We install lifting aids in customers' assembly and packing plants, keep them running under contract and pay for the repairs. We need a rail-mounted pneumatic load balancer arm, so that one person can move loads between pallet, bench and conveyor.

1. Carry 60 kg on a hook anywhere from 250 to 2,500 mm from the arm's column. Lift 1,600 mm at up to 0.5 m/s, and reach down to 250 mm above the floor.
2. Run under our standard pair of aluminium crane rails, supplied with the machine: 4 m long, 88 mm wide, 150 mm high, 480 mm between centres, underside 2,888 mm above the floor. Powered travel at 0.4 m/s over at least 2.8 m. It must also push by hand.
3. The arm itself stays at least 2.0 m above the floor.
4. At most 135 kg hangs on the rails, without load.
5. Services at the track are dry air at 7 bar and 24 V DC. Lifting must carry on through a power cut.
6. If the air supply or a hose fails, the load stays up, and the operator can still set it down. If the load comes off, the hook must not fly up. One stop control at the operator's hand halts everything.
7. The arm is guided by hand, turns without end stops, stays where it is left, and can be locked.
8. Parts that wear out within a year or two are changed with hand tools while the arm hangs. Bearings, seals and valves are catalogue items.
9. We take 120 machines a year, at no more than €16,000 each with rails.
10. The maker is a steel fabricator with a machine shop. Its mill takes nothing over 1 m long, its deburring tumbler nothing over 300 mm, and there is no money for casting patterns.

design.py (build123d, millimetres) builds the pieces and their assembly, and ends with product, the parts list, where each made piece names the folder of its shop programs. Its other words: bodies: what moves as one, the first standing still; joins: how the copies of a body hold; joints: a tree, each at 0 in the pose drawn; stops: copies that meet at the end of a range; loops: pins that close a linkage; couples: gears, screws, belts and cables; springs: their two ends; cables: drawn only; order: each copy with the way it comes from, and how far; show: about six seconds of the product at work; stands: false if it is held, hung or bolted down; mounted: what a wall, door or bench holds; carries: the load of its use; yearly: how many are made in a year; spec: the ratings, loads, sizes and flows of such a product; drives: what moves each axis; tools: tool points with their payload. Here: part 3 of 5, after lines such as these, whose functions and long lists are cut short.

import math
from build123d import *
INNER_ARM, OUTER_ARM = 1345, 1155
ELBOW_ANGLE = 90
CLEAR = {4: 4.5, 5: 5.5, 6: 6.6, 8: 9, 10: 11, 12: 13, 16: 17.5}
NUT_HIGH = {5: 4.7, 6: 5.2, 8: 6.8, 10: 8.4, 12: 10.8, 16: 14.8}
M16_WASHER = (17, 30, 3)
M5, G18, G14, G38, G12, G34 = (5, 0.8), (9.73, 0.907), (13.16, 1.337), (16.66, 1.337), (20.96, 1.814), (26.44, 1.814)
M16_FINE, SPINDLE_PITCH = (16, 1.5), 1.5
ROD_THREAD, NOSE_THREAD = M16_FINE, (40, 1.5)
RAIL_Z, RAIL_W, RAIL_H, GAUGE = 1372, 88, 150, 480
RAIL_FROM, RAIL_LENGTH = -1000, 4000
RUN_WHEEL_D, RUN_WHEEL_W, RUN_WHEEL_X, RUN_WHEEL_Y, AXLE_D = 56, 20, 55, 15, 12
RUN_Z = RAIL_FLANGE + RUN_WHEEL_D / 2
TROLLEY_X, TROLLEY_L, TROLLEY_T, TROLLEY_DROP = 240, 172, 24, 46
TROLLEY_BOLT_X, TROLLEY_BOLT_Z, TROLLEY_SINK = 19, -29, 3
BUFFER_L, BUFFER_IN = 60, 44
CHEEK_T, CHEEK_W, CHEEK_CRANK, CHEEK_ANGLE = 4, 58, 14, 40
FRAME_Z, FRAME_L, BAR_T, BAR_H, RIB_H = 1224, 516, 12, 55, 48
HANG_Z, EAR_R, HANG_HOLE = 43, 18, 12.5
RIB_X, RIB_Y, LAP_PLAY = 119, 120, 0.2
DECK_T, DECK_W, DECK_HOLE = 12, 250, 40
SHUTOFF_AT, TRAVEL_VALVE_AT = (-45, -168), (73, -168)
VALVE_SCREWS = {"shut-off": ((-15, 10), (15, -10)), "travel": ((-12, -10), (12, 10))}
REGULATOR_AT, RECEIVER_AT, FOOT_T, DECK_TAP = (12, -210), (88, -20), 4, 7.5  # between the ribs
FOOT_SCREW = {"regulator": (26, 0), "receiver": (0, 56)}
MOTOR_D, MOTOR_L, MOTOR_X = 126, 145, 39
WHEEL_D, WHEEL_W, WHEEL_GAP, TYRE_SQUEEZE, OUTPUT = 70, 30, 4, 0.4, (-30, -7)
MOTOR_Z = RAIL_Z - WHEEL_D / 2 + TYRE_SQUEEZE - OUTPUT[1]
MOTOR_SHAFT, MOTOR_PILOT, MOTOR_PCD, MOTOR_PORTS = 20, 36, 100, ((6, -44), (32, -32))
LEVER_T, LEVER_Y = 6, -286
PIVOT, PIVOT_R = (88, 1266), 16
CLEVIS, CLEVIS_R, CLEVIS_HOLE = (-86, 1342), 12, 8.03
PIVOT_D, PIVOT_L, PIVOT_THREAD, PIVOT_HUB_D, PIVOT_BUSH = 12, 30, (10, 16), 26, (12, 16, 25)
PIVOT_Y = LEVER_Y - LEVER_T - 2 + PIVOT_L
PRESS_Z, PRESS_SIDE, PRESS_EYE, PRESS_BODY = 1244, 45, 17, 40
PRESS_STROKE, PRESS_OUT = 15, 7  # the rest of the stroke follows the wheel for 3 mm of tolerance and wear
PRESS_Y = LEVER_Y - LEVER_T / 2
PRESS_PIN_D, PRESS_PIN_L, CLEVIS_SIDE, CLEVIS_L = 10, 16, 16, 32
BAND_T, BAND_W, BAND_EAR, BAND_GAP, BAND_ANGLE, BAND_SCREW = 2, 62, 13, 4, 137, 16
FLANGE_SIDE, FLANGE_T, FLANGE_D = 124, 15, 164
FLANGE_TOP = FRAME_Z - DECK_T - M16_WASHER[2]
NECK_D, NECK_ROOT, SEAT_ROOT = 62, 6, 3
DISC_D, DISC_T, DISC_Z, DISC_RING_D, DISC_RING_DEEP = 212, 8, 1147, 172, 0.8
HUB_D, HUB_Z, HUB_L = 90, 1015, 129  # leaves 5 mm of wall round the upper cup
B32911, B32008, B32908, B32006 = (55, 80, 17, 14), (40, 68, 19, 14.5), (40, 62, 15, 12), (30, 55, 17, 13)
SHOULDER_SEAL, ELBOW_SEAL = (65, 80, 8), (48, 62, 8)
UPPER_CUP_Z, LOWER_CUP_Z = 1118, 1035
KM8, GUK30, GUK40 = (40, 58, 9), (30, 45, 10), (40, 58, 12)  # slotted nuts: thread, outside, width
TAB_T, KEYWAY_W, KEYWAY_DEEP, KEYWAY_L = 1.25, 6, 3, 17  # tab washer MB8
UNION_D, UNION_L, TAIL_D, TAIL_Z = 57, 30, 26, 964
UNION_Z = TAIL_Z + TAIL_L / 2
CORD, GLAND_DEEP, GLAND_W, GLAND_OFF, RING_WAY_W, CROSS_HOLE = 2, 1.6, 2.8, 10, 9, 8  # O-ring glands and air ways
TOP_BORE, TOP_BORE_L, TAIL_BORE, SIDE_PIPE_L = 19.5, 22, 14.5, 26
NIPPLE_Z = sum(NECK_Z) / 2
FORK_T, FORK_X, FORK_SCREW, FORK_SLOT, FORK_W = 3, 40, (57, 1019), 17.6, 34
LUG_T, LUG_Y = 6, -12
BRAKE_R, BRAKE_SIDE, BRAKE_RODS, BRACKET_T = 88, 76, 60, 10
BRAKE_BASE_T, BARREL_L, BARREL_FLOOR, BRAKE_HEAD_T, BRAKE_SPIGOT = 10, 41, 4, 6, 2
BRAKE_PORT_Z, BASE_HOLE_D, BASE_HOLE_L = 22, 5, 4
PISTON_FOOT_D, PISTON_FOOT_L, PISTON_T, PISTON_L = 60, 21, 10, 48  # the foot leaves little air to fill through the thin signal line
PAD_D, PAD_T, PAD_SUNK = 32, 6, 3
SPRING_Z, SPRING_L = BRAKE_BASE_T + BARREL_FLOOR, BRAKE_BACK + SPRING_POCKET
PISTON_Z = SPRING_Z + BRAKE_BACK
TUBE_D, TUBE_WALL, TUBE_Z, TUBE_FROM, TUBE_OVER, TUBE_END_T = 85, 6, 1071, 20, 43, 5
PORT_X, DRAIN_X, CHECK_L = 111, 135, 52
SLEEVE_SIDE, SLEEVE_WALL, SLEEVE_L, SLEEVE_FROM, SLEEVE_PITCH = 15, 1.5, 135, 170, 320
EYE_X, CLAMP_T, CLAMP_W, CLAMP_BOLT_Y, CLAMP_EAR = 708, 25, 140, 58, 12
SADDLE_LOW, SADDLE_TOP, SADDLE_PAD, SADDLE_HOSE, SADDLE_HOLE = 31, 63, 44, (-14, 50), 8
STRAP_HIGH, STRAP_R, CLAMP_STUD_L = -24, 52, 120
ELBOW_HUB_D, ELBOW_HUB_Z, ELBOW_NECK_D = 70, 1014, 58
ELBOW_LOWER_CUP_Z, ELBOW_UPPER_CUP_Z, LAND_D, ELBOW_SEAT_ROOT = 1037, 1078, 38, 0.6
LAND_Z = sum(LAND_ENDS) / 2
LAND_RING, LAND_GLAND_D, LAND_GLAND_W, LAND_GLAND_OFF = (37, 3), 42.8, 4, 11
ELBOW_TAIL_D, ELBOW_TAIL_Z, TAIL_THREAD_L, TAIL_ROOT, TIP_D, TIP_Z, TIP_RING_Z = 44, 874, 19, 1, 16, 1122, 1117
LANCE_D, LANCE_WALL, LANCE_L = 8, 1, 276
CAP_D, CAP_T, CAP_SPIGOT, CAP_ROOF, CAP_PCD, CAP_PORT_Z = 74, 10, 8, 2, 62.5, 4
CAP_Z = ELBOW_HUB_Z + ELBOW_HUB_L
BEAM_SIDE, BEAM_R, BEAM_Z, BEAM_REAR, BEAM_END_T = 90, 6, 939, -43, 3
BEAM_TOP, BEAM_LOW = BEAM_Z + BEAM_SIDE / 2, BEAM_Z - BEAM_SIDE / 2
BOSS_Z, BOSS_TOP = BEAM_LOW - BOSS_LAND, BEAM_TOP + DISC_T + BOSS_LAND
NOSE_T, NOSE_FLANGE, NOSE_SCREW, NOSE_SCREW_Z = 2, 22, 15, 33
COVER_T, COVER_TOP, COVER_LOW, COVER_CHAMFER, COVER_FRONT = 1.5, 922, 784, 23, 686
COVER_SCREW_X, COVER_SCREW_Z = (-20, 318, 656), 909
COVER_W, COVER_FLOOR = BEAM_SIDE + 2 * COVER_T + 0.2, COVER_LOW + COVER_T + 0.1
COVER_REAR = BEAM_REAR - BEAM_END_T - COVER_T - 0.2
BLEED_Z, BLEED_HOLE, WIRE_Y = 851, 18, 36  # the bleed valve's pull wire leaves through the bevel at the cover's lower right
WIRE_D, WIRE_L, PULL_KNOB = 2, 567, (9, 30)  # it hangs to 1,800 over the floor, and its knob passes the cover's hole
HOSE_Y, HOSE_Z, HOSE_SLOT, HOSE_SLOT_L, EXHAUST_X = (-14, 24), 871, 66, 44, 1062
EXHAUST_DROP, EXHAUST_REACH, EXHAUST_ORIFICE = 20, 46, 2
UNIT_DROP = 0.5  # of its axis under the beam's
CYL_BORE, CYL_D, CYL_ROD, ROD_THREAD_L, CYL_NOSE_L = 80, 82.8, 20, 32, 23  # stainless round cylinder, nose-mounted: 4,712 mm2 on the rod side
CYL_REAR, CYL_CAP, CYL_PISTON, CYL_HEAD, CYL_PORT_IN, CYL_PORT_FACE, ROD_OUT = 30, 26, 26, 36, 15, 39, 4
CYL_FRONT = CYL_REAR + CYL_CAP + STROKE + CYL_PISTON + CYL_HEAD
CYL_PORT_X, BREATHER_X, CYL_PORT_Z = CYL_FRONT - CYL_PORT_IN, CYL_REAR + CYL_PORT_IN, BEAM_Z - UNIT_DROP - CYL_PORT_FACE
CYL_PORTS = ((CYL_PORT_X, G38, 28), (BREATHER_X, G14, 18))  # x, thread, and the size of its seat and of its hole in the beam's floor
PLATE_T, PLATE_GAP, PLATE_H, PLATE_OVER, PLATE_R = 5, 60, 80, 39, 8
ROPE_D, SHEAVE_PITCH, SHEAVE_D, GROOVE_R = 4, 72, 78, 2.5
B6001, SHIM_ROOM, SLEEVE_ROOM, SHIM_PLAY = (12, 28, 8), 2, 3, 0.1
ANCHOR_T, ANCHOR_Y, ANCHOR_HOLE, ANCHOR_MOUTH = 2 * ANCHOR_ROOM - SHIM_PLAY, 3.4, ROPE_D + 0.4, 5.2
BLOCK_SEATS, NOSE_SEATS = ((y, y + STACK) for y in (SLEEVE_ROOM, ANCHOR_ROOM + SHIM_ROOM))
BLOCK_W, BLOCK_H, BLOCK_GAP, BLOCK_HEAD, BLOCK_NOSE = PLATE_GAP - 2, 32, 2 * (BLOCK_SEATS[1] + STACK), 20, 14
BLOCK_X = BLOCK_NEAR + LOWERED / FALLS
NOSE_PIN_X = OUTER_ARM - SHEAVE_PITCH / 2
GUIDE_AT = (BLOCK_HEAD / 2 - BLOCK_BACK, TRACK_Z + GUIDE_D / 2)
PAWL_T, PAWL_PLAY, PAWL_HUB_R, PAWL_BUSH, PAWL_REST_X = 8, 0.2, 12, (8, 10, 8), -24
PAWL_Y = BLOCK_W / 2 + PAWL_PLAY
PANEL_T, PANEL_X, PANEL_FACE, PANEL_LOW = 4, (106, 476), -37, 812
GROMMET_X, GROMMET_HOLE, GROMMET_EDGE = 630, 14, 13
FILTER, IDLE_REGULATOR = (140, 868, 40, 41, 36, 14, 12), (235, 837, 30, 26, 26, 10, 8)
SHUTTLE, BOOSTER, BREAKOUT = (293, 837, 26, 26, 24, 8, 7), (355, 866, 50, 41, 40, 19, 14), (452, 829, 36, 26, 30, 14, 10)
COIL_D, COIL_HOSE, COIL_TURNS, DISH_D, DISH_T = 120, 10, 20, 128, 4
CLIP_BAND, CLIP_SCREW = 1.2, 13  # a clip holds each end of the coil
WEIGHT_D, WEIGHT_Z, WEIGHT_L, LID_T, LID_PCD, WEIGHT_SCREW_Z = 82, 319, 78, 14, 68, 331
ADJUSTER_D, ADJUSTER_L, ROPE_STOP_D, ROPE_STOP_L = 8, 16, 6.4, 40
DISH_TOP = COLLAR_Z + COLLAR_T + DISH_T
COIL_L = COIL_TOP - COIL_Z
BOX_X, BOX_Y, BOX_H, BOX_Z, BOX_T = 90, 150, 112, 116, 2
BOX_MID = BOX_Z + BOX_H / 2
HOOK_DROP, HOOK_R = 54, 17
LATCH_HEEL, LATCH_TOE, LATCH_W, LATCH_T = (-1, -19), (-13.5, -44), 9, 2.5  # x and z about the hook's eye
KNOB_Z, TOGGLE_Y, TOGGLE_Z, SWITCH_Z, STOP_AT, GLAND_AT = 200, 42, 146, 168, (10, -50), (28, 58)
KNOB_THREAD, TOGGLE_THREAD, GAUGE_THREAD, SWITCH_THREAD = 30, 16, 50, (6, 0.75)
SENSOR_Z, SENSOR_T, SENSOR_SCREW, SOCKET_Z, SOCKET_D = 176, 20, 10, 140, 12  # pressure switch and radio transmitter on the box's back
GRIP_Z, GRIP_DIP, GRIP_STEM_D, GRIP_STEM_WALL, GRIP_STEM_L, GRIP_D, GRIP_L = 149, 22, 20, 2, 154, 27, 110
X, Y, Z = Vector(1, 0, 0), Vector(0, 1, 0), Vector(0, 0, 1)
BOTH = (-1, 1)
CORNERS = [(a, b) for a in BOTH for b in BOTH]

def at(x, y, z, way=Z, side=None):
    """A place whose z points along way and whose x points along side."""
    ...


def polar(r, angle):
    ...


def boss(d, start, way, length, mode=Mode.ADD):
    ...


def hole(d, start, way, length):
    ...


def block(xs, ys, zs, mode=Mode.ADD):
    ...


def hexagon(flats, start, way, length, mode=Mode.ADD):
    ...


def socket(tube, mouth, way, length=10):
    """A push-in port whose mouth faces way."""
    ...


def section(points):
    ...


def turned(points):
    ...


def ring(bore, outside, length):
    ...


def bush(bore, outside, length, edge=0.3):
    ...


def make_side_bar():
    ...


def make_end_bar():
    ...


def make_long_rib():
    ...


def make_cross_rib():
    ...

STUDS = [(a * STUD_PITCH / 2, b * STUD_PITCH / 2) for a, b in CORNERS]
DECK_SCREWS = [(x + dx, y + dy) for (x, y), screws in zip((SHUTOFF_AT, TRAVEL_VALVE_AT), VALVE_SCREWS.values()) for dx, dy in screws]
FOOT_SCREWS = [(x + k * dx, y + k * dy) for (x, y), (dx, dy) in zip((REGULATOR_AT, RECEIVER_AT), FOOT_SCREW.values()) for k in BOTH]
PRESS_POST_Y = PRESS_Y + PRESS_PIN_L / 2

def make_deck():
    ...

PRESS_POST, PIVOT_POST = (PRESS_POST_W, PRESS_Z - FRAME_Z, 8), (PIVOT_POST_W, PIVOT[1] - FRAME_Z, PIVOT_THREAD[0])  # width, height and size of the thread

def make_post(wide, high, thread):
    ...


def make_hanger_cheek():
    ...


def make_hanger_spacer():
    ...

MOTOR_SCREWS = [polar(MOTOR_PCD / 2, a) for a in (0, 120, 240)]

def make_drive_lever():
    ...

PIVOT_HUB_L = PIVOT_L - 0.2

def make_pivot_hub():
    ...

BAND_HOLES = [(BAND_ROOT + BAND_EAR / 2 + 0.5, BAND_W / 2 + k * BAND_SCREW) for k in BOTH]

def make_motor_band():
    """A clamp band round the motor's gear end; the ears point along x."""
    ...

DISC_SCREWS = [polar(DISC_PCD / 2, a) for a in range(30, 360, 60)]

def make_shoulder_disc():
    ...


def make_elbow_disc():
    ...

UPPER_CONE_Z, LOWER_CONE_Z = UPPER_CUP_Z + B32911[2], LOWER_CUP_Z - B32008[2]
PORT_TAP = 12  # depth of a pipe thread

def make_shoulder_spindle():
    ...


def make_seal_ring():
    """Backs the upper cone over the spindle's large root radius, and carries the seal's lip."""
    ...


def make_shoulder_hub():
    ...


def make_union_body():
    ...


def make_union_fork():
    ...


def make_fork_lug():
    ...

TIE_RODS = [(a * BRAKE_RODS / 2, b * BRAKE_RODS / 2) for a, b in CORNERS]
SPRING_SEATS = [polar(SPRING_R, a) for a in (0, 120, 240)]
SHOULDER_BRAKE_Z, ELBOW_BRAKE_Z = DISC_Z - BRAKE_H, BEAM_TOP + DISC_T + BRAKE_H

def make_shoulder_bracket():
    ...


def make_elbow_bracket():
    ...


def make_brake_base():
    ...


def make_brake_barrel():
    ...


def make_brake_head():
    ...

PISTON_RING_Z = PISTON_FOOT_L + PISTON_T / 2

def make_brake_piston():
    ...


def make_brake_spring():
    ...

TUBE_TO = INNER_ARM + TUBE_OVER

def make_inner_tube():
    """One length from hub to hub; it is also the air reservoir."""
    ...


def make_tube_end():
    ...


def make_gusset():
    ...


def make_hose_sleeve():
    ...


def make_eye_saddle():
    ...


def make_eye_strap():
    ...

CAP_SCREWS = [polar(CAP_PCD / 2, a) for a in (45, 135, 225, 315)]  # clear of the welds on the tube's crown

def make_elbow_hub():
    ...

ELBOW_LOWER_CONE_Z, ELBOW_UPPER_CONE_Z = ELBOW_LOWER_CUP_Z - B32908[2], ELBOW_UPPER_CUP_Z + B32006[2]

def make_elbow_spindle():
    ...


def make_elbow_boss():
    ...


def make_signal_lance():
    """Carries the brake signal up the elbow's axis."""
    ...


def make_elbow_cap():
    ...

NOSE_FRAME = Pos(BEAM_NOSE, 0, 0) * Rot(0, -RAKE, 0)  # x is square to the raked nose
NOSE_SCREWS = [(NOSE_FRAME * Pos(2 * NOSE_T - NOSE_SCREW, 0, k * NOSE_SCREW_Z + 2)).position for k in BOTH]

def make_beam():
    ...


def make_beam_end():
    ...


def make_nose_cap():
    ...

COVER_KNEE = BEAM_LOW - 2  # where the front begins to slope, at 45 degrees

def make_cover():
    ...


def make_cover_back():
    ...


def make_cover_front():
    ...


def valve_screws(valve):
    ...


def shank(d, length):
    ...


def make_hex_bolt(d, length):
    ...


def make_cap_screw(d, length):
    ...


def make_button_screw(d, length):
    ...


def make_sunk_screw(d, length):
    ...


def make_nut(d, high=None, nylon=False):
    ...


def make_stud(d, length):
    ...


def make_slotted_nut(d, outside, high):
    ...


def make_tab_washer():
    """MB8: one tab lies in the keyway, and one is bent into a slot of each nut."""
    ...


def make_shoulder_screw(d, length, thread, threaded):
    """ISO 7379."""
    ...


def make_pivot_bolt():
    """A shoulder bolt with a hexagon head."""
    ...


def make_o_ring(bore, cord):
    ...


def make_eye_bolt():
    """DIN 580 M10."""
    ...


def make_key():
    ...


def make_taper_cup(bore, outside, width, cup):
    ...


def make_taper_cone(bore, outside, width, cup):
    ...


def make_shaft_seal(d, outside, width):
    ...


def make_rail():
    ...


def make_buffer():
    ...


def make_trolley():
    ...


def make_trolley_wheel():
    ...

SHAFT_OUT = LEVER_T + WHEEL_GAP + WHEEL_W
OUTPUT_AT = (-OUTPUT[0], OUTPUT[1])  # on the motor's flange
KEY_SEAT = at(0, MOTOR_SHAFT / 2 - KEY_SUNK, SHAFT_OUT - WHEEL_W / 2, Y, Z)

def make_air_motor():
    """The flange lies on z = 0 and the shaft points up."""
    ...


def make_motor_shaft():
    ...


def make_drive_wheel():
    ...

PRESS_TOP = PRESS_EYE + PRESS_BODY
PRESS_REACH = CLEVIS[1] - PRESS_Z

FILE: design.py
PRESS_PORT_Z, PRESS_CAP, PRESS_PISTON = PRESS_EYE + 8, 6, 7  # air enters under the piston


def make_press_cylinder():
    """About the pin of its rear eye."""
    with BuildPart() as body:
        with BuildSketch(Plane.XY.offset(PRESS_EYE)):
            RectangleRounded(PRESS_SIDE, PRESS_SIDE, 5)
            with Locations(*[(k * 8, -PRESS_SIDE / 2) for k in BOTH], *[(PRESS_SIDE / 2, k * 8) for k in BOTH]):
                Rectangle(5, 5, mode=Mode.SUBTRACT)
        extrude(amount=PRESS_BODY)
        block((-PRESS_SIDE / 2 - 4, 0), (-10, 10), (PRESS_EYE, PRESS_TOP))
        boss(22, (0, 0.2 - PRESS_PIN_L / 2, 0), Y, PRESS_PIN_L - 0.4)
        block((-11, 11), (0.2 - PRESS_PIN_L / 2, PRESS_PIN_L / 2 - 0.2), (0, PRESS_EYE))
        hole(PRESS_PIN_D, (0, -PRESS_PIN_L, 0), Y, 2 * PRESS_PIN_L)
        hole(32, (0, 0, PRESS_EYE + PRESS_CAP), Z, PRESS_STROKE + PRESS_PISTON)
        hole(12.1, (0, 0, PRESS_TOP), -Z, 13)
        for z in (PRESS_EYE + 10, PRESS_TOP - 10):
            hole(8, (-PRESS_SIDE / 2 - 4, 0, z), X, 7)
        hole(M5[0], (0, PRESS_SIDE / 2, PRESS_PORT_Z), -Y, 5)
    return body.part


def make_press_rod():
    """With its piston and fork end, about the fork's pin."""
    base, piston = -CLEVIS_L, PRESS_EYE + PRESS_CAP + PRESS_OUT - PRESS_REACH
    with BuildPart() as rod:
        boss(31.9, (0, 0, piston), Z, PRESS_PISTON)
        boss(12, (0, 0, piston), Z, base - piston + 1)
        block((-CLEVIS_SIDE / 2, CLEVIS_SIDE / 2), (-CLEVIS_SIDE / 2, CLEVIS_SIDE / 2), (base, 10))
        chamfer(rod.edges().filter_by(Axis.Y).group_by(Axis.Z)[-1], 4)
        block((-CLEVIS_SIDE, CLEVIS_SIDE), (-4, 4), (-CLEVIS_L / 2 - 4, 10), Mode.SUBTRACT)
        hole(8, (0, -CLEVIS_SIDE, 0), Y, 2 * CLEVIS_SIDE)
    return rod.part


CYL_PORT_TAP = 10


def make_lift_cylinder():
    """Along z from its rear face; both ports face -x."""
    front = CYL_FRONT - CYL_REAR
    with BuildPart() as body:
        revolve(section([(0, 0), (CYL_D, 0, 1.5), (CYL_D, front, 1.5), (NOSE_THREAD[0], front), (NOSE_THREAD[0], front + CYL_NOSE_L, 1.2), (CYL_ROD + 0.1, front + CYL_NOSE_L),
                         (CYL_ROD + 0.1, front - CYL_HEAD), (CYL_BORE, front - CYL_HEAD), (CYL_BORE, CYL_CAP), (0, CYL_CAP)]), Axis.Z)
        for (x, (d, _), seat), inward in zip(CYL_PORTS, (-Z, Z)):
            mouth = Vector(-CYL_PORT_FACE, 0, x - CYL_REAR)
            hole(seat, mouth, -X, CYL_D)
            hole(d, mouth, X, CYL_PORT_TAP)
            hole(9, mouth, X, 2 * CYL_PORT_TAP)
            hole(8, mouth + X * 15 - inward * 2, inward, CYL_HEAD)
    return body.part


ROD_SHOULDER = CYL_FRONT + CYL_NOSE_L + ROD_OUT - CYL_REAR - CYL_CAP
ROD_L = ROD_SHOULDER + ROD_THREAD_L


def make_lift_rod():
    return turned([(0, 0), (CYL_BORE - 0.1, 0), (CYL_BORE - 0.1, CYL_PISTON), (CYL_ROD, CYL_PISTON), (CYL_ROD, ROD_SHOULDER), (ROD_THREAD[0], ROD_SHOULDER), (ROD_THREAD[0], ROD_L, 1), (0, ROD_L)])


BREATHER_L, BREATHER_ORIFICE, BREATHER_TAP_Z, BREATHER_REACH = 36, 4.5, 870, 17


def make_breather():
    """Hangs in the rear port. The air ahead of the piston leaves by its orifice, so the pressure at its branch tells the speed of the rise."""
    with BuildPart() as breather:
        boss(G14[0], (0, 0, 0), Z, 8)
        hexagon(14, (0, 0, 0), -Z, BREATHER_L)
        socket(4, (0, BREATHER_REACH, BREATHER_TAP_Z - CYL_PORT_Z), Y)
        hole(8, (0, 0, 8), -Z, BREATHER_L + 5)
        hole(BREATHER_ORIFICE, (0, 0, 0), -Z, BREATHER_L)
        hole(2.5, (0, 0, BREATHER_TAP_Z - CYL_PORT_Z), Y, BREATHER_REACH)
    return breather.part


# push-in fittings: thread, its length, hexagon, its height, body, tube, then height or (axis height, reach)
STRAIGHT_G12, STRAIGHT_G14, STRAIGHT_G18 = (G12, 9, 24, 7, 16.8, 10, 22), (G14, 7, 17, 5.5, 16.8, 10, 24), (G18, 6, 13, 5, 11.8, 6, 19)
ELBOW_M5, ELBOW_G14 = (M5, 4, 8, 4, 12.8, 6, (13, 21)), (G14, 7, 16, 5.5, 16, 10, (15, 24))
ELBOW_SMALL, THROTTLE = (M5, 4, 8, 3, 9, 4, (9, 16)), (M5, 4, 8, 5, 9, 4, (12, 17))


def make_fitting(thread, threaded, flats, high, body, tube, size):
    with BuildPart() as fitting:
        shank(thread[0], threaded)
        hexagon(flats, (0, 0, 0), Z, high)
        axis, reach = size if isinstance(size, tuple) else (size, 0)
        boss(body, (0, 0, high), Z, axis - high)
        if reach:
            with Locations((0, 0, axis)):
                Sphere(body / 2 + 0.1)
            boss(body - 0.2, (0, 0, axis), X, reach)
            hole(tube + 0.2, (reach, 0, axis), -X, reach - 7)
            hole(thread[0] / 2 - 0.2, (0, 0, axis), X, reach)
        else:
            hole(tube + 0.2, (0, 0, axis), -Z, axis - 3)
        hole(thread[0] / 2, (0, 0, -threaded), Z, threaded + axis)
    return fitting.part


def make_pilot_throttle():
    """An elbow with a needle and its lock nut."""
    axis = THROTTLE[6][0]
    with BuildPart() as throttle:
        add(make_fitting(*THROTTLE))
        hexagon(7, (0, 0, axis + 3), Z, 5)
        boss(5, (0, 0, axis + 8), Z, 7)
    return throttle.part


def make_exhaust_elbow():
    """A bent hose tail with its ferrule; its orifice limits the speed of lowering."""
    bend, ferrule = 12, 24
    with BuildPart() as elbow:
        with BuildLine(Plane.XZ) as path:
            FilletPolyline((0, 0), (0, EXHAUST_DROP), (EXHAUST_REACH - ferrule, EXHAUST_DROP), radius=bend)
        with BuildSketch():
            Circle(4.5)
        sweep(path=path.line)
        shank(G18[0], 5)
        hexagon(13, (0, 0, 0), Z, 5)
        boss(14, (EXHAUST_REACH, 0, EXHAUST_DROP), -X, ferrule)
        hole(10.2, (EXHAUST_REACH, 0, EXHAUST_DROP), -X, ferrule - 2)
        with BuildSketch():
            Circle(3)
        sweep(path=path.line, mode=Mode.SUBTRACT)
        hole(6, (EXHAUST_REACH, 0, EXHAUST_DROP), -X, ferrule)
        hole(EXHAUST_ORIFICE, (0, 0, 0), -Z, 5)
    return elbow.part


def make_drain_valve():
    """Pressing its pin blows out the water and vents the reservoir."""
    with BuildPart() as valve:
        add(make_plug(G18, 7, 13, 2))
        boss(4, (0, 0, 2), Z, 1.5)
    return valve.part


def make_side_pipe():
    return turned([(7, -9), (G14[0], -9, 0.6), (G14[0], 0), (17, 0), (17, SIDE_PIPE_L, 0.6), (G14[0], SIDE_PIPE_L), (G14[0], SIDE_PIPE_L - 11), (7, SIDE_PIPE_L - 11)])


TEE_L, TEE_BRANCH = 34, 18


def make_run_tee():
    with BuildPart() as tee:
        shank(M5[0], 4)
        hexagon(8, (0, 0, 0), Z, 4)
        boss(10, (0, 0, 4), Z, TEE_L - 4)
        hole(6.2, (0, 0, TEE_L), -Z, 10)
        socket(6, (TEE_BRANCH, 0, TEE_BRANCH), X, 13)
        hole(2.5, (0, 0, -4), Z, TEE_L)
        hole(2.4, (0, 0, TEE_BRANCH), X, TEE_BRANCH)
    return tee.part


def make_plug(thread, threaded, flats, high, collar=0):
    with BuildPart() as plug:
        shank(thread[0], threaded)
        if collar:
            boss(collar, (0, 0, 0), Z, 3)
        hexagon(flats, (0, 0, 0), Z, high)
    return plug.part


def make_coupling():
    with BuildPart() as coupling:
        revolve(section([(7, -9), (G14[0], -9, 0.6), (G14[0], 0), (15, 0), (15, 38, 1), (10, 38), (10, 20), (7, 20)]), Axis.Z)
        hexagon(15, (0, 0, 0), Z, 6)
        hole(7, (0, 0, 0), Z, 6)
    return coupling.part


PORT_AXIS = 16


def make_port_elbow():
    with BuildPart() as elbow:
        shank(G14[0], 7)
        hexagon(17, (0, 0, 0), Z, 8)
        boss(16, (0, 0, 8), Z, PORT_AXIS - 8)
        with Locations((0, 0, PORT_AXIS)):
            Sphere(9)
        boss(15, (0, 0, PORT_AXIS), X, 17)
        boss(G14[0], (17, 0, PORT_AXIS), X, 7)
        hole(7, (0, 0, -7), Z, PORT_AXIS + 7)
        hole(6.8, (0, 0, PORT_AXIS), X, 24)
    return elbow.part


def make_check_valve():
    return turned([(G14[0], 0), (17, 0, 0.6), (17, CHECK_L, 0.6), (G14[0], CHECK_L), (G14[0], CHECK_L - 10), (7, CHECK_L - 10), (7, 10), (G14[0], 10)])


SIPHON_L, SIPHON_PORTS, SIPHON_REACH = 44, (ELBOW_TAIL_Z - 20, ELBOW_TAIL_Z - 36), 25


def make_siphon_elbow():
    """Parts the supply from the lance's signal; the thread points up."""
    with BuildPart() as elbow:
        boss(G34[0], (0, 0, 0), Z, PORT_TAP)
        hexagon(32, (0, 0, 0), -Z, 10)
        boss(30, (0, 0, -10), -Z, SIPHON_L - 10)
        for tube, z in zip((8, 4), SIPHON_PORTS):
            socket(tube, (SIPHON_REACH, 0, z - ELBOW_TAIL_Z), X, 11)
            hole(tube - 1.5, (0, 0, z - ELBOW_TAIL_Z), X, SIPHON_REACH)
        hole(18, (0, 0, PORT_TAP), -Z, PORT_TAP + 24)
        hole(LANCE_D, (0, 0, 0), -Z, SIPHON_L - 4)
    return elbow.part


# Hose-break valve, blocking valve, bleed valve and overspeed valve are screwed together under the cylinder's port, with no tube between them.
FUSE_L, BLOCKER_D, BLOCKER_L, BLOCKER_IN, BLOCKER_SIGNAL, BLOCKER_REACH, BLOCKER_TAP = 33, 34, 62, 846, 817, 27, 7
BLOCKER_Z = CYL_PORT_Z - FUSE_L
BLOCKER_THREADS = (((0, -BLOCKER_D / 2, BLEED_Z - BLOCKER_Z), Y), ((BLOCKER_D / 2, 0, BLOCKER_SIGNAL - BLOCKER_Z), -X))  # bleed and signal port

TRIP_D, TRIP_L, TRIP_PORTS, TRIP_REACH = 30, 38, (13, 29), 23  # the ports take the run signal and the breather's pressure


def make_hose_break_valve():
    with BuildPart() as valve:
        boss(G38[0], (0, 0, 0), Z, 8)
        hexagon(22, (0, 0, 0), -Z, FUSE_L)
        hole(G38[0], (0, 0, -FUSE_L), Z, CYL_PORT_TAP)
        hole(9, (0, 0, 8), -Z, FUSE_L + 8)
    return valve.part


def make_blocking_valve():
    """Its setting screw points down, and the bleed port lies on the cylinder's side of its seat."""
    with BuildPart() as valve:
        boss(G38[0], (0, 0, 0), Z, 8)
        hexagon(22, (0, 0, 0), -Z, 7)
        boss(BLOCKER_D, (0, 0, -7), -Z, BLOCKER_L - 7)
        boss(12, (0, 0, -BLOCKER_L), -Z, 14)
        socket(8, (-BLOCKER_REACH, 0, BLOCKER_IN - BLOCKER_Z), -X, 11)
        hole(8, (0, 0, 8), -Z, BLOCKER_Z - BLOCKER_IN + 12)
        hole(6, (0, 0, BLOCKER_IN - BLOCKER_Z), -X, BLOCKER_REACH)
        for start, way in BLOCKER_THREADS:
            hole(G18[0], start, way, BLOCKER_TAP)
        hole(3, *BLOCKER_THREADS[0], BLOCKER_D / 2)
    return valve.part


def make_bleed_valve():
    """While the wire tilts its stem, the cylinder's air leaves through an orifice of 1 mm. The wire hangs toward -y."""
    out = WIRE_Y - BLOCKER_D / 2
    with BuildPart() as valve:
        add(make_plug(G18, 6, 13, 16))
        boss(6, (0, 0, 16), Z, 10)
        boss(WIRE_D, (0, 0, out), -Y, WIRE_L)
        boss(PULL_KNOB[0], (0, -WIRE_L, out), Y, PULL_KNOB[1])
        hole(3, (0, 0, -6), Z, 16)
        hole(1, (0, 0, 8), X, 13)
    return valve.part


def make_overspeed_valve():
    """Its outlet is the stud, which goes into the blocking valve's signal port."""
    with BuildPart() as valve:
        add(make_plug(G18, 6, 13, 5))
        boss(TRIP_D, (0, 0, 5), Z, TRIP_L - 5)
        for z in TRIP_PORTS:
            socket(4, (TRIP_REACH, 0, z), X)
        hole(3, (0, 0, -6), Z, 16)
    return valve.part


# ports of the valves on the panel: tube, mouth (x from the valve's middle, y, z), way
MAIN_Y, PILOT_Y, VALVE_TAP = -17, -24, 5
PORTS = {
    FILTER: [(8, (-30, MAIN_Y, 868), -X), (8, (30, MAIN_Y, 868), X), (4, (30, PILOT_Y, 855), X), (4, (0, 14, 868), Y)],
    IDLE_REGULATOR: [(4, (-25, PILOT_Y, 837), -X), (4, (25, PILOT_Y, 837), X)],
    SHUTTLE: [(4, (-23, PILOT_Y, 837), -X), (4, (23, PILOT_Y, 837), X)],
    BOOSTER: [(8, (-35, MAIN_Y, 868), -X), (8, (35, MAIN_Y, 868), X), (10, (35, -4, 854), X), (4, (-28, PILOT_Y, 837), -X)],
    BREAKOUT: [(10, (28, PILOT_Y, 829), X), *[(4, (a * 5, -1, 829 + b * 6), Y) for a, b in CORNERS]]}


def make_panel_valve(valve):
    x, z, length, depth, high = valve[:5]
    with BuildPart() as body:
        block((-length / 2, length / 2), (0, depth), (-high / 2, high / 2))
        fillet(body.edges().filter_by(Axis.Y), 2)
        if valve in (FILTER, BOOSTER):  # bowl or diaphragm case
            boss(30 if valve == FILTER else 39, (0, depth / 2, -high / 2), -Z, 38 if valve == FILTER else 16)
        if valve == IDLE_REGULATOR:
            boss(15, (0, depth, 0), Y, 24)
        if valve == SHUTTLE:  # the load pilot's port takes the throttle
            hole(M5[0], (0, depth, 0), -Y, VALVE_TAP)
        for tube, (px, py, pz), way in PORTS[valve]:
            socket(tube, (px, py - PANEL_FACE, pz - z), way, 12 if pz < z - high / 2 else 10)
        for sx, sz in valve_screws(valve):
            hole(CLEAR[4], (sx - x, 0, sz - z), Y, depth)
    return body.part


# Units on the deck: middle, size, and each port's or socket's lead and place. All face upward, clear of the ribs
DECK_VALVE_TAP, DECK_MOUTH = 16, 10
DECK_UNITS = {"shut-off": (SHUTOFF_AT, (64, 40, 30), [(10, 20, 11), (10, -20, 0), (6, 13, -11), (4, 25, -11)]),
              "travel": (TRAVEL_VALVE_AT, (64, 40, 30), [(6, -8, -8), (6, 8, -8), (6, -20, 10), (5, 20, 10)]),
              "regulator": (REGULATOR_AT, (40, 30, 30), [(4, 12, 0), (4, -12, -8), (5, -12, 8)]),
              "receiver": (RECEIVER_AT, (40, 100, 30), [(5, 8, -35), (5, -8, -35), (6, 0, 35)])}


def make_deck_unit(kind):
    _, (long, wide, high), ports = DECK_UNITS[kind]
    with BuildPart() as body:
        block((-long / 2, long / 2), (-wide / 2, wide / 2), (0, high))
        fillet(body.edges().filter_by(Axis.Z), 2)
        if kind == "shut-off":
            boss(14, (0, 0, high), Z, 6)
            block((-4, 4), (-16, 16), (high + 5, high + 14))
        if kind == "receiver":
            boss(8, (0, 0, high), Z, 30)  # aerial
        for lead, x, y in ports:
            socket(lead, (x, y, high + DECK_MOUTH), Z)
        for p in VALVE_SCREWS.get(kind, ()):
            hole(8, (*p, 0), Z, DECK_VALVE_TAP)
        if kind in FOOT_SCREW:
            x, y = FOOT_SCREW[kind]
            block((-x - 7, x + 7), (-y - 7, y + 7), (0, FOOT_T))
            for k in BOTH:
                hole(CLEAR[5], (k * x, k * y, 0), Z, FOOT_T)
    return body.part


def make_grommet():
    low, high = -2, COVER_T + 2
    return turned([(COIL_HOSE, low, 0.4), (18, low, 0.8), (18, 0), (GROMMET_HOLE, 0), (GROMMET_HOLE, COVER_T), (18, COVER_T), (18, high, 0.8), (COIL_HOSE, high, 0.4)])


def make_coil_clip():
    """The hose runs along y; the screw is at +x."""
    middle = CLIP_BAND + COIL_HOSE / 2
    with BuildPart() as clip:
        block((0, CLIP_SCREW), (-5, 5), (0, 2 * CLIP_BAND))
        boss(10, (CLIP_SCREW, 0, 0), Z, 2 * CLIP_BAND)
        boss(2 * middle, (0, -5, middle), Y, 10)
        hole(COIL_HOSE, (0, -5, middle), Y, 10)
        hole(4.4, (CLIP_SCREW, 0, 0), Z, 2 * CLIP_BAND)
    return clip.part


def make_coil():
    """Left-hand turns of a six-tube hose."""
    rise = (COIL_L - COIL_HOSE) / COIL_TURNS
    with BuildPart() as coil:
        with BuildLine() as path:
            Helix(rise, COIL_L - COIL_HOSE, COIL_D / 2, center=(0, 0, COIL_HOSE / 2), lefthand=True)
        with BuildSketch(Plane(path.line @ 0, z_dir=path.line % 0)):
            Circle(COIL_HOSE / 2)
        sweep(path=path.line, is_frenet=True)
    return coil.part


def make_rope_adjuster():
    with BuildPart() as adjuster:
        shank(ADJUSTER_D, ADJUSTER_L)
        hexagon(7, (0, 0, 0), Z, 4)
        hole(ROPE_D + 0.4, (0, 0, 4), -Z, ADJUSTER_L + 4)
    return adjuster.part


# Units in the box's walls: z = 0 is the wall's inner face and +z points out.
def make_load_regulator():
    with BuildPart() as regulator:
        revolve(section([(0, -26), (34, -26, 1), (34, 0), (KNOB_THREAD, 0), (KNOB_THREAD, 10), (20, 12), (20, 24), (27, 26), (27, 44, 2), (12, 44), (12, 47, 1), (0, 47)]), Axis.Z)
        for k, z in ((-1, -14), (1, -14), (-1, -22)):  # inlet, outlet and gauge port
            socket(3, (k * 24, 0, z), k * X, 8)
    return regulator.part


def make_ring_nut(d, outside, high):
    return turned([(d, 0), (outside, 0), (outside, high, high / 3), (d, high)])


def make_regulator_ring():
    with BuildPart() as nut:
        add(make_ring_nut(KNOB_THREAD, 44, 6))
        boss(3, (0, 18, 4), Z, 8)  # the knob's index
    return nut.part


VALVE_PORT_OFF, VALVE_DEEP = 5, 28
THREE_WAYS = ((-1, 1), (-1, -1), (1, 1))  # inlet, outlet and exhaust


def make_panel_button_valve(ports):
    with BuildPart() as valve:
        block((-11, 11), (-11, 11), (-22, 0))
        boss(TOGGLE_THREAD, (0, 0, 0), Z, BOX_T + 4)
        for a, b in ports:
            socket(3, (a * VALVE_PORT_OFF, b * VALVE_PORT_OFF, -VALVE_DEEP), -Z, 6)
    return valve.part


def make_toggle_head(locking=False):
    with BuildPart() as head:
        with BuildSketch():
            RectangleRounded(27, 27, 2)
        extrude(amount=7)
        with BuildSketch(Plane.XY.offset(7)):
            RectangleRounded(22, 22, 2)
        with BuildSketch(Plane.XY.offset(30)):
            with Locations((0, -5)):
                RectangleRounded(9, 5, 1)
        loft()
        if locking:  # the sleeve is pulled out before the lever will move
            boss(11, (0, -5, 23), Z, 8)
        hole(TOGGLE_THREAD, (0, 0, 0), Z, 6)
    return head.part


def make_travel_switch():
    with BuildPart() as switch:
        block((-6.5, 6.5), (-4, 4), (-12, 0))
        boss(SWITCH_THREAD[0], (0, 0, 0), Z, 7)
        boss(3, (0, 0, 7), Z, 8)
        socket(2.5, (11, 0, -7), X, 5)
    return switch.part


SENSOR_PORTS = [(3, (k * 18, 0, -SENSOR_T / 2), k * X) for k in BOTH] + [(2.5, (18, -10, -SENSOR_T / 2), X)]


def make_pressure_switch():
    with BuildPart() as switch:
        block((-12, 12), (-15, 15), (-SENSOR_T, 0))
        for lead, mouth, way in SENSOR_PORTS:
            socket(lead, mouth, way, 6)
        for k in BOTH:
            hole(CLEAR[4], (0, k * SENSOR_SCREW, 0), -Z, SENSOR_T)
    return switch.part


SOCKET_L, SOCKET_OFF = 6, 2.5


def make_transmitter():
    """z = 0 is the outer face of the box's back; the cells lie behind the lid on its top."""
    with BuildPart() as case:
        with BuildSketch():
            RectangleRounded(56, 90, 5)
        extrude(amount=26)
        fillet(case.edges().group_by(Axis.Z)[-1], 2)
        boss(SOCKET_D, (0, SOCKET_Z - BOX_MID, 0), -Z, SOCKET_L)
        for k in BOTH:
            hole(4, (0, SENSOR_Z + k * SENSOR_SCREW - BOX_MID, 0), Z, 10)
            hole(2.7, (k * SOCKET_OFF, SOCKET_Z - BOX_MID, -SOCKET_L), Z, 5)
    return case.part


def make_stop_button():
    return turned([(0, 0), (14, 0), (14, 21, 1.5), (0, 21)])


def make_stop_collar():
    return turned([(TOGGLE_THREAD, 0), (28, 0), (28, 7, 1.5), (0, 7), (0, 5), (TOGGLE_THREAD, 5)])


def make_gauge():
    """z = 0 is the wall's outer face."""
    with BuildPart() as gauge:
        revolve(section([(0, -24), (GAUGE_THREAD, -24, 1), (GAUGE_THREAD, 0), (56, 0), (55, 4, 1), (47, 4), (46, 1), (0, 1)]), Axis.Z)
        with Locations((0, 0, 1)):
            with PolarLocations(19, 11, -45, 297):
                Box(5, 0.8, 0.8, mode=Mode.SUBTRACT)
            Box(26, 1.4, 2, align=(Align.CENTER, Align.CENTER, Align.MIN), rotation=(0, 0, 60))
        boss(6, (0, 0, 1), Z, 2.5)
        socket(3, (0, 0, -30), -Z, 6)
    return gauge.part


GLAND_KNEE, GLAND_REACH, GLAND_WAY = 12, 13, Vector(1, 0, 1).normalized()


def make_hose_gland():
    """z = 0 is the wall's outer face."""
    with BuildPart() as gland:
        shank(TOGGLE_THREAD, 9)
        hexagon(19, (0, 0, 0), Z, 4)
        boss(16, (0, 0, 4), Z, GLAND_KNEE - 4)
        with Locations((0, 0, GLAND_KNEE)):
            Sphere(8.2)
        boss(15.6, (0, 0, GLAND_KNEE), GLAND_WAY, GLAND_REACH)
        hole(COIL_HOSE + 0.2, (0, 0, GLAND_KNEE), GLAND_WAY, GLAND_REACH)
        hole(11, (0, 0, -9), Z, GLAND_KNEE + 9)
    return gland.part


def make_grip():
    bore = 0.97 * GRIP_STEM_D
    return turned([(bore, 0), (GRIP_D, 0, 2), (GRIP_D, GRIP_L, 3), (0, GRIP_L), (0, GRIP_L - 3), (bore, GRIP_L - 3)])


def make_hook():
    """About its eye; the throat opens to -x, and a sprung latch shuts it from inside."""
    bowl = lambda angle: (polar(HOOK_R, angle)[0], polar(HOOK_R, angle)[1] - HOOK_DROP)
    rows = [((0, -8), 4.6), ((0.5, -17), 5.6), ((5, -29), 7), (bowl(42), 8.2), (bowl(0), 8.6), (bowl(-45), 8.4), (bowl(-90), 8), (bowl(-135), 7.4),
            (bowl(-180), 6.4), ((-HOOK_R - 1, 13 - HOOK_DROP), 3.5)]
    spine = Edge.make_spline([Vector(x, 0, z) for (x, z), r in rows])
    with BuildPart() as hook:
        for (x, z), r in rows:
            with BuildSketch(Plane((x, 0, z), x_dir=Y, z_dir=spine % spine.param_at_point((x, 0, z)))):
                Ellipse(0.9 * r, r)
        loft()
        boss(23, (0, -5.5, 0), Y, 11)
        heel, toe = (Vector(x, 0, z) for x, z in (LATCH_HEEL, LATCH_TOE))
        boss(5, heel - Y * 5.5, Y, 11)  # the latch's rivet
        with Locations(at(*heel, (toe - heel).normalized(), Y)):
            Box(LATCH_W, LATCH_T, (toe - heel).length, align=(Align.CENTER, Align.CENTER, Align.MIN))
        hole(8.4, (0, -6, 0), Y, 12)
    return hook.part


# ================================================================ places
def upright(x, y, z):
    """A plate along x; its thickness runs toward -y."""
    return at(x, y, z, -Y, X)


def crosswise(x, y, z):
    """A plate along y; its thickness runs toward +x."""
    return at(x, y, z, X, Y)


def spread(piece, places):
    return [place * piece for place in places]


def slant(angle):
    return X.rotate(Axis.Y, -angle)


TROLLEYS = [(a * TROLLEY_X, b * GAUGE / 2) for a, b in CORNERS]
HANG_PIN_Z, HANGER_HALF = FRAME_Z + HANG_Z, CHEEK_CRANK + CHEEK_T
TROLLEY_BOLTS = [(x + k * TROLLEY_BOLT_X, y, RAIL_Z + TROLLEY_BOLT_Z) for x, y in TROLLEYS for k in BOTH]
TROLLEY_SEAT = TROLLEY_T / 2 - TROLLEY_SINK
BUFFERS = [(RAIL_FROM + x, k * GAUGE / 2, RAIL_Z + RUN_Z) for x in (BUFFER_IN, RAIL_LENGTH - BUFFER_IN) for k in BOTH]
LEVER = upright(MOTOR_X, LEVER_Y, MOTOR_Z)
MOTOR = at(MOTOR_X, LEVER_Y - LEVER_T, MOTOR_Z, Y, -X)
SHAFT = MOTOR * Pos(*OUTPUT_AT, 0)
BAND = at(MOTOR_X, LEVER_Y - LEVER_T, MOTOR_Z, -Y, slant(BAND_ANGLE))
PIVOT_PLACE = upright(PIVOT[0], PIVOT_Y, PIVOT[1])
PRESS = Pos(CLEVIS[0], PRESS_Y, PRESS_Z)
PRESS_PORT = PRESS * at(0, PRESS_SIDE / 2, PRESS_PORT_Z, Y, X)
MOTOR_FITTINGS = [MOTOR * Pos(-x, y, 0) for x, y in MOTOR_PORTS]
ELBOW = Pos(INNER_ARM, 0, 0)
BRAKES = [at(-BRAKE_R, 0, SHOULDER_BRAKE_Z, Z, X), at(INNER_ARM, -BRAKE_R, ELBOW_BRAKE_Z, -Z, Y)]
BRAKE_FITTINGS = [brake * at(-BRAKE_SIDE / 2, 0, BRAKE_BASE_T + BRAKE_PORT_Z, -X, -Y) for brake in BRAKES]
BRAKE_TOP = BRAKE_BASE_T + BARREL_L
SHOULDER_BEARINGS = [Pos(0, 0, UPPER_CUP_Z), at(0, 0, LOWER_CUP_Z, -Z)]
ELBOW_BEARINGS = [ELBOW * Pos(0, 0, ELBOW_UPPER_CUP_Z), ELBOW * at(0, 0, ELBOW_LOWER_CUP_Z, -Z)]
CHECK_Y, CHECK_X = -TUBE_D / 2 - PORT_AXIS, PORT_X - 17
UNION_FITTING, CHECK_FITTING = at(UNION_D / 2, 0, UNION_Z, X), at(CHECK_X - CHECK_L, CHECK_Y, TUBE_Z, -X, -Z)
TEE = ELBOW * at(-CAP_D / 2, 0, CAP_Z + CAP_PORT_Z, -X, -Y)
SLEEVE_Z = TUBE_Z + (TUBE_D + SLEEVE_SIDE) / 2
ARM = ELBOW * Rot(0, 0, ELBOW_ANGLE)
BEAM = ARM * Pos(0, 0, BEAM_Z)
UNIT = BEAM * Pos(0, 0, -UNIT_DROP)
EXHAUST = ARM * at(EXHAUST_X, HOSE_Y[1], BEAM_LOW, -Z, -X)
BLOCKER = ARM * Pos(CYL_PORT_X, 0, BLOCKER_Z)
TRIP = at(CYL_PORT_X + BLOCKER_D / 2, 0, BLOCKER_SIGNAL, X, Y)
THROTTLE_AT = at(SHUTTLE[0], PANEL_FACE + SHUTTLE[3], SHUTTLE[1], Y, X)
COVER_TOE = COVER_FRONT - (COVER_KNEE - COVER_FLOOR) - 1.2
SHEAVES = [UNIT * at(x, k * y, 0, k * Y) for x, seats in ((BLOCK_X, BLOCK_SEATS), (NOSE_PIN_X, NOSE_SEATS)) for y in seats for k in BOTH]
GUIDES = [UNIT * at(BLOCK_X + GUIDE_AT[0], k * BLOCK_W / 2, GUIDE_AT[1], k * Y) for k in BOTH]
PAWLS = [UNIT * upright(BLOCK_X, y, 0) for y in (-PAWL_Y, PAWL_Y + PAWL_T)]
PAWL_FACE = PAWL_Y + PAWL_T
RINGS = [*[(BLOCK_X, y + B6001[2], k) for y in BLOCK_SEATS for k in BOTH], *[(NOSE_PIN_X, y - SHIM_ROOM, k) for y in NOSE_SEATS for k in BOTH]]
SLEEVES = [(x, y, k) for x, y in ((BLOCK_X, 0), (NOSE_PIN_X, NOSE_SEATS[1] + B6001[2])) for k in BOTH]
DEAD_ENDS = [UNIT * at(NOSE_PIN_X, k * ANCHOR_Y, -SHEAVE_PITCH / 2, X) for k in BOTH]
PLATE_FACE = PLATE_GAP / 2 + PLATE_T
HEAD = Pos((ARM * Pos(OUTER_ARM, 0, 0)).position)
WEIGHT_TOP, BOX_TOP, FRONT = WEIGHT_Z + WEIGHT_L + LID_T, BOX_Z + BOX_H, -BOX_X / 2
COIL_CLIPS = [HEAD * at(COIL_D / 2, 0, z, way, -X) for z, way in ((BEAM_LOW - DISH_T, -Z), (DISH_TOP, Z))]
GRIP_WAY = -slant(GRIP_DIP)
SENSOR = crosswise(-FRONT - BOX_T, 0, SENSOR_Z)
GLAND = HEAD * at(*GLAND_AT, BOX_TOP, Z, (*polar(1, -10), 0))

if __name__ == "__main__":
    assembly = Compound(children=[
        *spread(make_rail(), [Pos(RAIL_FROM, k * GAUGE / 2, RAIL_Z) for k in BOTH]),  # Rail
        *spread(make_buffer(), [Pos(p) for p in BUFFERS]),  # Buffer
        *spread(make_hex_bolt(12, 110), [upright(x, y - RAIL_W / 2, z) for x, y, z in BUFFERS]),  # Buffer bolt
        *spread(make_nut(12, nylon=True), [at(x, y + RAIL_W / 2, z, Y, X) for x, y, z in BUFFERS]),  # Buffer nut

        Pos(0, 0, FRAME_Z - DECK_T) * make_deck(),  # Deck-1
        *spread(make_side_bar(), [upright(0, (k * GAUGE + BAR_T) / 2, FRAME_Z) for k in BOTH]),  # Side bar
        *spread(make_end_bar(), [crosswise((k * (FRAME_L - BAR_T) - BAR_T) / 2, 0, FRAME_Z) for k in BOTH]),  # End bar
        *spread(make_long_rib(), [upright(0, k * RIB_Y + BAR_T / 2, FRAME_Z) for k in BOTH]),  # Long rib
        *spread(make_cross_rib(), [crosswise(k * RIB_X - BAR_T / 2, 0, FRAME_Z) for k in BOTH]),  # Cross rib
        upright(CLEVIS[0], PRESS_POST_Y + BAR_T, FRAME_Z) * make_post(*PRESS_POST),  # Press post-1
        upright(PIVOT[0], PIVOT_Y + BAR_T, FRAME_Z) * make_post(*PIVOT_POST),  # Pivot post-1
        *spread(make_trolley(), [Pos(x, y, RAIL_Z) for x, y in TROLLEYS]),  # Trolley
        *spread(make_trolley_wheel(), [at(x + a * RUN_WHEEL_X, y + b * RUN_WHEEL_Y, RAIL_Z + RUN_Z, b * Y) for x, y in TROLLEYS for a, b in CORNERS]),  # Trolley wheel
        *spread(make_hanger_cheek(), [at(x, y, RAIL_Z + TROLLEY_BOLT_Z, k * Y, k * X) for x, y in TROLLEYS for k in BOTH]),  # Hanger cheek
        *spread(make_cap_screw(8, 30), [upright(x, y - TROLLEY_SEAT, z) for x, y, z in TROLLEY_BOLTS]),  # Trolley screw
        *spread(make_nut(8, nylon=True), [at(x, y + TROLLEY_SEAT, z, Y, X) for x, y, z in TROLLEY_BOLTS]),  # Trolley nut
        *spread(make_hanger_spacer(), [at(x, y + k * BAR_T / 2, HANG_PIN_Z, k * Y) for x, y in TROLLEYS for k in BOTH]),  # Hanger spacer
        *spread(make_hex_bolt(12, 55), [at(a * TROLLEY_X, b * (GAUGE / 2 + HANGER_HALF), HANG_PIN_Z, b * Y, X) for a, b in CORNERS]),  # Hanger bolt
        *spread(make_nut(12, nylon=True), [at(a * TROLLEY_X, b * (GAUGE / 2 - HANGER_HALF), HANG_PIN_Z, -b * Y, Z) for a, b in CORNERS]),  # Hanger nut
        Pos(*SHUTOFF_AT, FRAME_Z) * make_deck_unit("shut-off"),  # Shut-off valve-1
        Pos(*TRAVEL_VALVE_AT, FRAME_Z) * make_deck_unit("travel"),  # Travel valve-1
        *spread(make_cap_screw(8, 25), [at(*p, FRAME_Z - DECK_T, -Z) for p in DECK_SCREWS]),  # Deck screw
        Pos(*REGULATOR_AT, FRAME_Z) * make_deck_unit("regulator"),  # Press regulator-1
        Pos(*RECEIVER_AT, FRAME_Z) * make_deck_unit("receiver"),  # Radio receiver-1
        *spread(make_cap_screw(5, 10), [Pos(*p, FRAME_Z + FOOT_T) for p in FOOT_SCREWS]),  # Foot screw

        LEVER * make_drive_lever(),  # Drive lever-1
        PIVOT_PLACE * make_pivot_hub(),  # Pivot hub-1
        PIVOT_PLACE * Pos(0, 0, (PIVOT_HUB_L - PIVOT_BUSH[2]) / 2) * turned(bush(*PIVOT_BUSH)),  # Pivot bush-1
        PIVOT_PLACE * make_pivot_bolt(),  # Pivot screw-1
        MOTOR * make_air_motor(),  # Air motor-1
        SHAFT * make_motor_shaft(),  # Motor shaft-1
        *spread(make_sunk_screw(6, 16), [LEVER * at(*p, 0, -Z) for p in MOTOR_SCREWS]),  # Motor screw
        *spread(make_fitting(*STRAIGHT_G18), MOTOR_FITTINGS),  # Motor fitting
        SHAFT * KEY_SEAT * make_key(),  # Wheel key-1
        SHAFT * Pos(0, 0, SHAFT_OUT - WHEEL_W) * make_drive_wheel(),  # Drive wheel-1
        SHAFT * Pos(0, 0, SHAFT_OUT) * ring(6.4, 25, 1.5),  # Wheel washer-1
        SHAFT * Pos(0, 0, SHAFT_OUT + 1.5) * make_cap_screw(6, 12),  # Wheel screw-1
        BAND * make_motor_band(),  # Motor band-1
        *spread(make_cap_screw(5, 16), [BAND * at(x, BAND_GAP / 2 + BAND_T, z, Y) for x, z in BAND_HOLES]),  # Band screw
        *spread(make_nut(5), [BAND * at(x, -BAND_GAP / 2 - BAND_T, z, -Y, Z) for x, z in BAND_HOLES]),  # Band nut
        PRESS * make_press_cylinder(),  # Press cylinder-1
        PRESS * Pos(0, 0, PRESS_REACH) * make_press_rod(),  # Press rod-1
        PRESS_PORT * make_fitting(*ELBOW_SMALL),  # Press fitting-1
        upright(CLEVIS[0], PRESS_POST_Y, PRESS_Z) * make_shoulder_screw(PRESS_PIN_D, PRESS_PIN_L, 8, 13),  # Press pin-1
        upright(CLEVIS[0], PRESS_Y + CLEVIS_SIDE / 2, CLEVIS[1]) * make_shoulder_screw(8, CLEVIS_SIDE, 6, 11),  # Clevis pin-1
        at(CLEVIS[0], PRESS_Y + CLEVIS_SIDE / 2, CLEVIS[1], Y) * make_nut(6, nylon=True),  # Clevis nut-1

        Pos(0, 0, TAIL_Z) * make_shoulder_spindle(),  # Shoulder spindle-1
        Pos(0, 0, DISC_Z) * make_shoulder_disc(),  # Shoulder brake disc-1
        *spread(make_sunk_screw(6, 16), [at(*p, DISC_Z, -Z) for p in DISC_SCREWS]),  # Disc screw
        Pos(0, 0, UPPER_CONE_Z) * make_seal_ring(),  # Seal ring-1
        *spread(ring(*M16_WASHER), [Pos(*p, FLANGE_TOP) for p in STUDS]),  # Levelling washer
        *spread(make_hex_bolt(16, 60), [Pos(*p, FRAME_Z) for p in STUDS]),  # Flange bolt
        *spread(make_nut(16), [at(*p, FLANGE_TOP - FLANGE_T - n * NUT_HIGH[16], -Z, X) for n in (0, 1) for p in STUDS]),  # Flange nut
        Pos(0, 0, FLANGE_TOP) * make_fitting(*STRAIGHT_G12),  # Inlet fitting-1
        at(-NECK_D / 2, 0, NIPPLE_Z, -X) * make_side_pipe(),  # Side pipe-1
        at(-NECK_D / 2 - SIDE_PIPE_L, 0, NIPPLE_Z, -X) * make_coupling(),  # Side coupling-1
        SHOULDER_BEARINGS[0] * make_taper_cup(*B32911),  # Upper shoulder cup-1
        SHOULDER_BEARINGS[0] * make_taper_cone(*B32911),  # Upper shoulder cone-1
        SHOULDER_BEARINGS[1] * make_taper_cup(*B32008),  # Lower shoulder cup-1
        SHOULDER_BEARINGS[1] * make_taper_cone(*B32008),  # Lower shoulder cone-1
        at(0, 0, HUB_Z + HUB_L, -Z) * make_shaft_seal(*SHOULDER_SEAL),  # Shoulder seal-1
        Pos(0, 0, HUB_Z) * ring(B32008[0] + 0.1, B32008[1] - 1, LOWER_CONE_Z - HUB_Z),  # Sealing disc-1
        *spread(make_slotted_nut(*KM8), [at(0, 0, HUB_Z - n * (KM8[2] + TAB_T), -Z) for n in (0, 1)]),  # Shoulder nut
        Pos(0, 0, HUB_Z - KM8[2] - TAB_T) * make_tab_washer(),  # Tab washer-1
        *spread(make_o_ring(22, CORD), [Pos(0, 0, UNION_Z + k * GLAND_OFF) for k in BOTH]),  # Union ring
        Pos(0, 0, UNION_Z - UNION_L / 2) * make_union_body(),  # Union body-1
        at(0, 0, TAIL_Z, -Z) * ring(*M16_WASHER),  # Union washer-1
        at(0, 0, TAIL_Z - M16_WASHER[2], -Z) * make_plug(M16_FINE, 12, 17, 9, 21),  # Union plug-1
        UNION_FITTING * make_fitting(*STRAIGHT_G14),  # Union fitting-1
        crosswise(FORK_X, 0, UNION_Z) * make_union_fork(),  # Union fork-1
        upright(FORK_SCREW[0], LUG_Y - FORK_T, FORK_SCREW[1]) * make_cap_screw(6, 10),  # Fork screw-1

        Pos(0, 0, HUB_Z) * make_shoulder_hub(),  # Shoulder hub-1
        Pos(0, 0, TUBE_Z) * make_inner_tube(),  # Inner tube-1
        crosswise(TUBE_TO, 0, TUBE_Z) * make_tube_end(),  # Tube end-1
        upright(HUB_D / 2, BAR_T / 2, TUBE_Z + TUBE_D / 2) * make_gusset(),  # Gusset-1
        upright(FORK_SCREW[0], LUG_Y + LUG_T, FORK_SCREW[1]) * make_fork_lug(),  # Fork lug-1
        *spread(make_hose_sleeve(), [Pos(SLEEVE_FROM + n * SLEEVE_PITCH, 0, SLEEVE_Z) for n in range(4)]),  # Hose sleeve
        at(PORT_X, -TUBE_D / 2, TUBE_Z, -Y, -X) * make_port_elbow(),  # Port elbow-1
        at(CHECK_X, CHECK_Y, TUBE_Z, -X) * make_check_valve(),  # Check valve-1
        CHECK_FITTING * make_fitting(*ELBOW_G14),  # Check fitting-1
        at(DRAIN_X, 0, TUBE_Z - TUBE_D / 2, -Z) * make_drain_valve(),  # Drain valve-1
        crosswise(EYE_X - CLAMP_T / 2, 0, TUBE_Z) * make_eye_saddle(),  # Eye saddle-1
        crosswise(EYE_X - CLAMP_T / 2, 0, TUBE_Z) * make_eye_strap(),  # Eye strap-1
        *spread(make_stud(10, CLAMP_STUD_L), [Pos(EYE_X, k * CLAMP_BOLT_Y, TUBE_Z + (SADDLE_LOW + STRAP_HIGH + CLAMP_STUD_L) / 2) for k in BOTH]),  # Clamp stud
        *spread(make_nut(10, nylon=True), [at(EYE_X, k * CLAMP_BOLT_Y, TUBE_Z + z + up * CLAMP_EAR, up * Z) for z, up in ((SADDLE_LOW, 1), (STRAP_HIGH, -1)) for k in BOTH]),  # Clamp nut
        Pos(EYE_X, 0, TUBE_Z + SADDLE_TOP) * make_eye_bolt(),  # Lifting eye-1

        BRAKES[0] * Pos(0, 0, -BRACKET_T) * make_shoulder_bracket(),  # Shoulder bracket-1

        BRAKES[1] * Pos(0, 0, -BRACKET_T) * make_elbow_bracket(),  # Elbow bracket-1
        *spread(make_brake_base(), BRAKES),  # Brake base
        *spread(make_brake_barrel(), [b * Pos(0, 0, BRAKE_BASE_T) for b in BRAKES]),  # Brake barrel
        *spread(make_brake_head(), [b * Pos(0, 0, BRAKE_TOP) for b in BRAKES]),  # Brake head
        *spread(make_brake_piston(), [b * Pos(0, 0, PISTON_Z) for b in BRAKES]),  # Brake piston
        *spread(make_o_ring(62, 3), [b * Pos(0, 0, PISTON_Z + PISTON_RING_Z) for b in BRAKES]),  # Piston ring
        *spread(ring(0, PAD_D, PAD_T), [b * Pos(0, 0, PISTON_Z + PISTON_L - PAD_SUNK) for b in BRAKES]),  # Brake lining
        *spread(make_brake_spring(), [b * Pos(*p, SPRING_Z) for b in BRAKES for p in SPRING_SEATS]),  # Brake spring
        *spread(make_cap_screw(6, 70), [b * at(*p, -BRACKET_T, -Z) for b in BRAKES for p in TIE_RODS]),  # Tie rod
        *spread(make_fitting(*ELBOW_M5), BRAKE_FITTINGS),  # Brake fitting

        ELBOW * Pos(0, 0, ELBOW_HUB_Z) * make_elbow_hub(),  # Elbow hub-1
        ARM * Pos(0, 0, ELBOW_TAIL_Z) * make_elbow_spindle(),  # Elbow spindle-1
        ARM * Pos(0, 0, BOSS_Z) * make_elbow_boss(),  # Elbow boss-1
        ARM * at(0, 0, BOSS_Z, -Z) * make_slotted_nut(*GUK40),  # Boss nut-1
        ARM * Pos(0, 0, BEAM_TOP) * make_elbow_disc(),  # Elbow brake disc-1
        ELBOW_BEARINGS[0] * make_taper_cup(*B32006),  # Upper elbow cup-1
        ELBOW_BEARINGS[0] * make_taper_cone(*B32006),  # Upper elbow cone-1
        ELBOW_BEARINGS[1] * make_taper_cup(*B32908),  # Lower elbow cup-1
        ELBOW_BEARINGS[1] * make_taper_cone(*B32908),  # Lower elbow cone-1
        ELBOW * Pos(0, 0, ELBOW_HUB_Z) * make_shaft_seal(*ELBOW_SEAL),  # Elbow seal-1
        ARM * Pos(0, 0, ELBOW_UPPER_CONE_Z) * make_slotted_nut(*GUK30),  # Elbow nut-1
        *spread(make_o_ring(*LAND_RING), [ELBOW * Pos(0, 0, LAND_Z + k * LAND_GLAND_OFF) for k in BOTH]),  # Land ring
        ARM * Pos(0, 0, TIP_RING_Z) * make_o_ring(12, CORD),  # Tip ring-1
        ARM * Pos(0, 0, TIP_Z - LANCE_L) * make_signal_lance(),  # Signal lance-1
        ARM * Pos(0, 0, ELBOW_TAIL_Z) * make_siphon_elbow(),  # Siphon elbow-1
        ELBOW * Pos(0, 0, CAP_Z) * make_elbow_cap(),  # Elbow cap-1
        *spread(make_button_screw(4, 16), [ELBOW * Pos(*p, CAP_Z + CAP_T) for p in CAP_SCREWS]),  # Cap screw
        TEE * make_run_tee(),  # Brake tee-1

        BEAM * make_beam(),  # Beam-1
        BEAM * crosswise(BEAM_REAR - BEAM_END_T, 0, 0) * make_beam_end(),  # Beam end-1
        BEAM * NOSE_FRAME * at(2 * NOSE_T, 0, 0, -X, -Y) * make_nose_cap(),  # Nose cap-1
        *spread(make_button_screw(4, 6), [BEAM * at(p.X, k * (BEAM_SIDE / 2 + 0.1 + NOSE_T), p.Z, k * Y) for k in BOTH for p in NOSE_SCREWS]),  # Nose screw
        ARM * Pos(0, 0, COVER_LOW) * make_cover(),  # Cover-1
        ARM * crosswise(COVER_REAR, 0, COVER_FLOOR) * make_cover_back(),  # Cover back-1
        ARM * at(COVER_TOE, 0, COVER_FLOOR, slant(-45), Y) * Pos(0, 0, -COVER_T) * make_cover_front(),  # Cover front-1
        *spread(make_button_screw(5, 6), [ARM * at(x, k * COVER_W / 2, COVER_SCREW_Z, k * Y) for k in BOTH for x in COVER_SCREW_X]),  # Cover screw
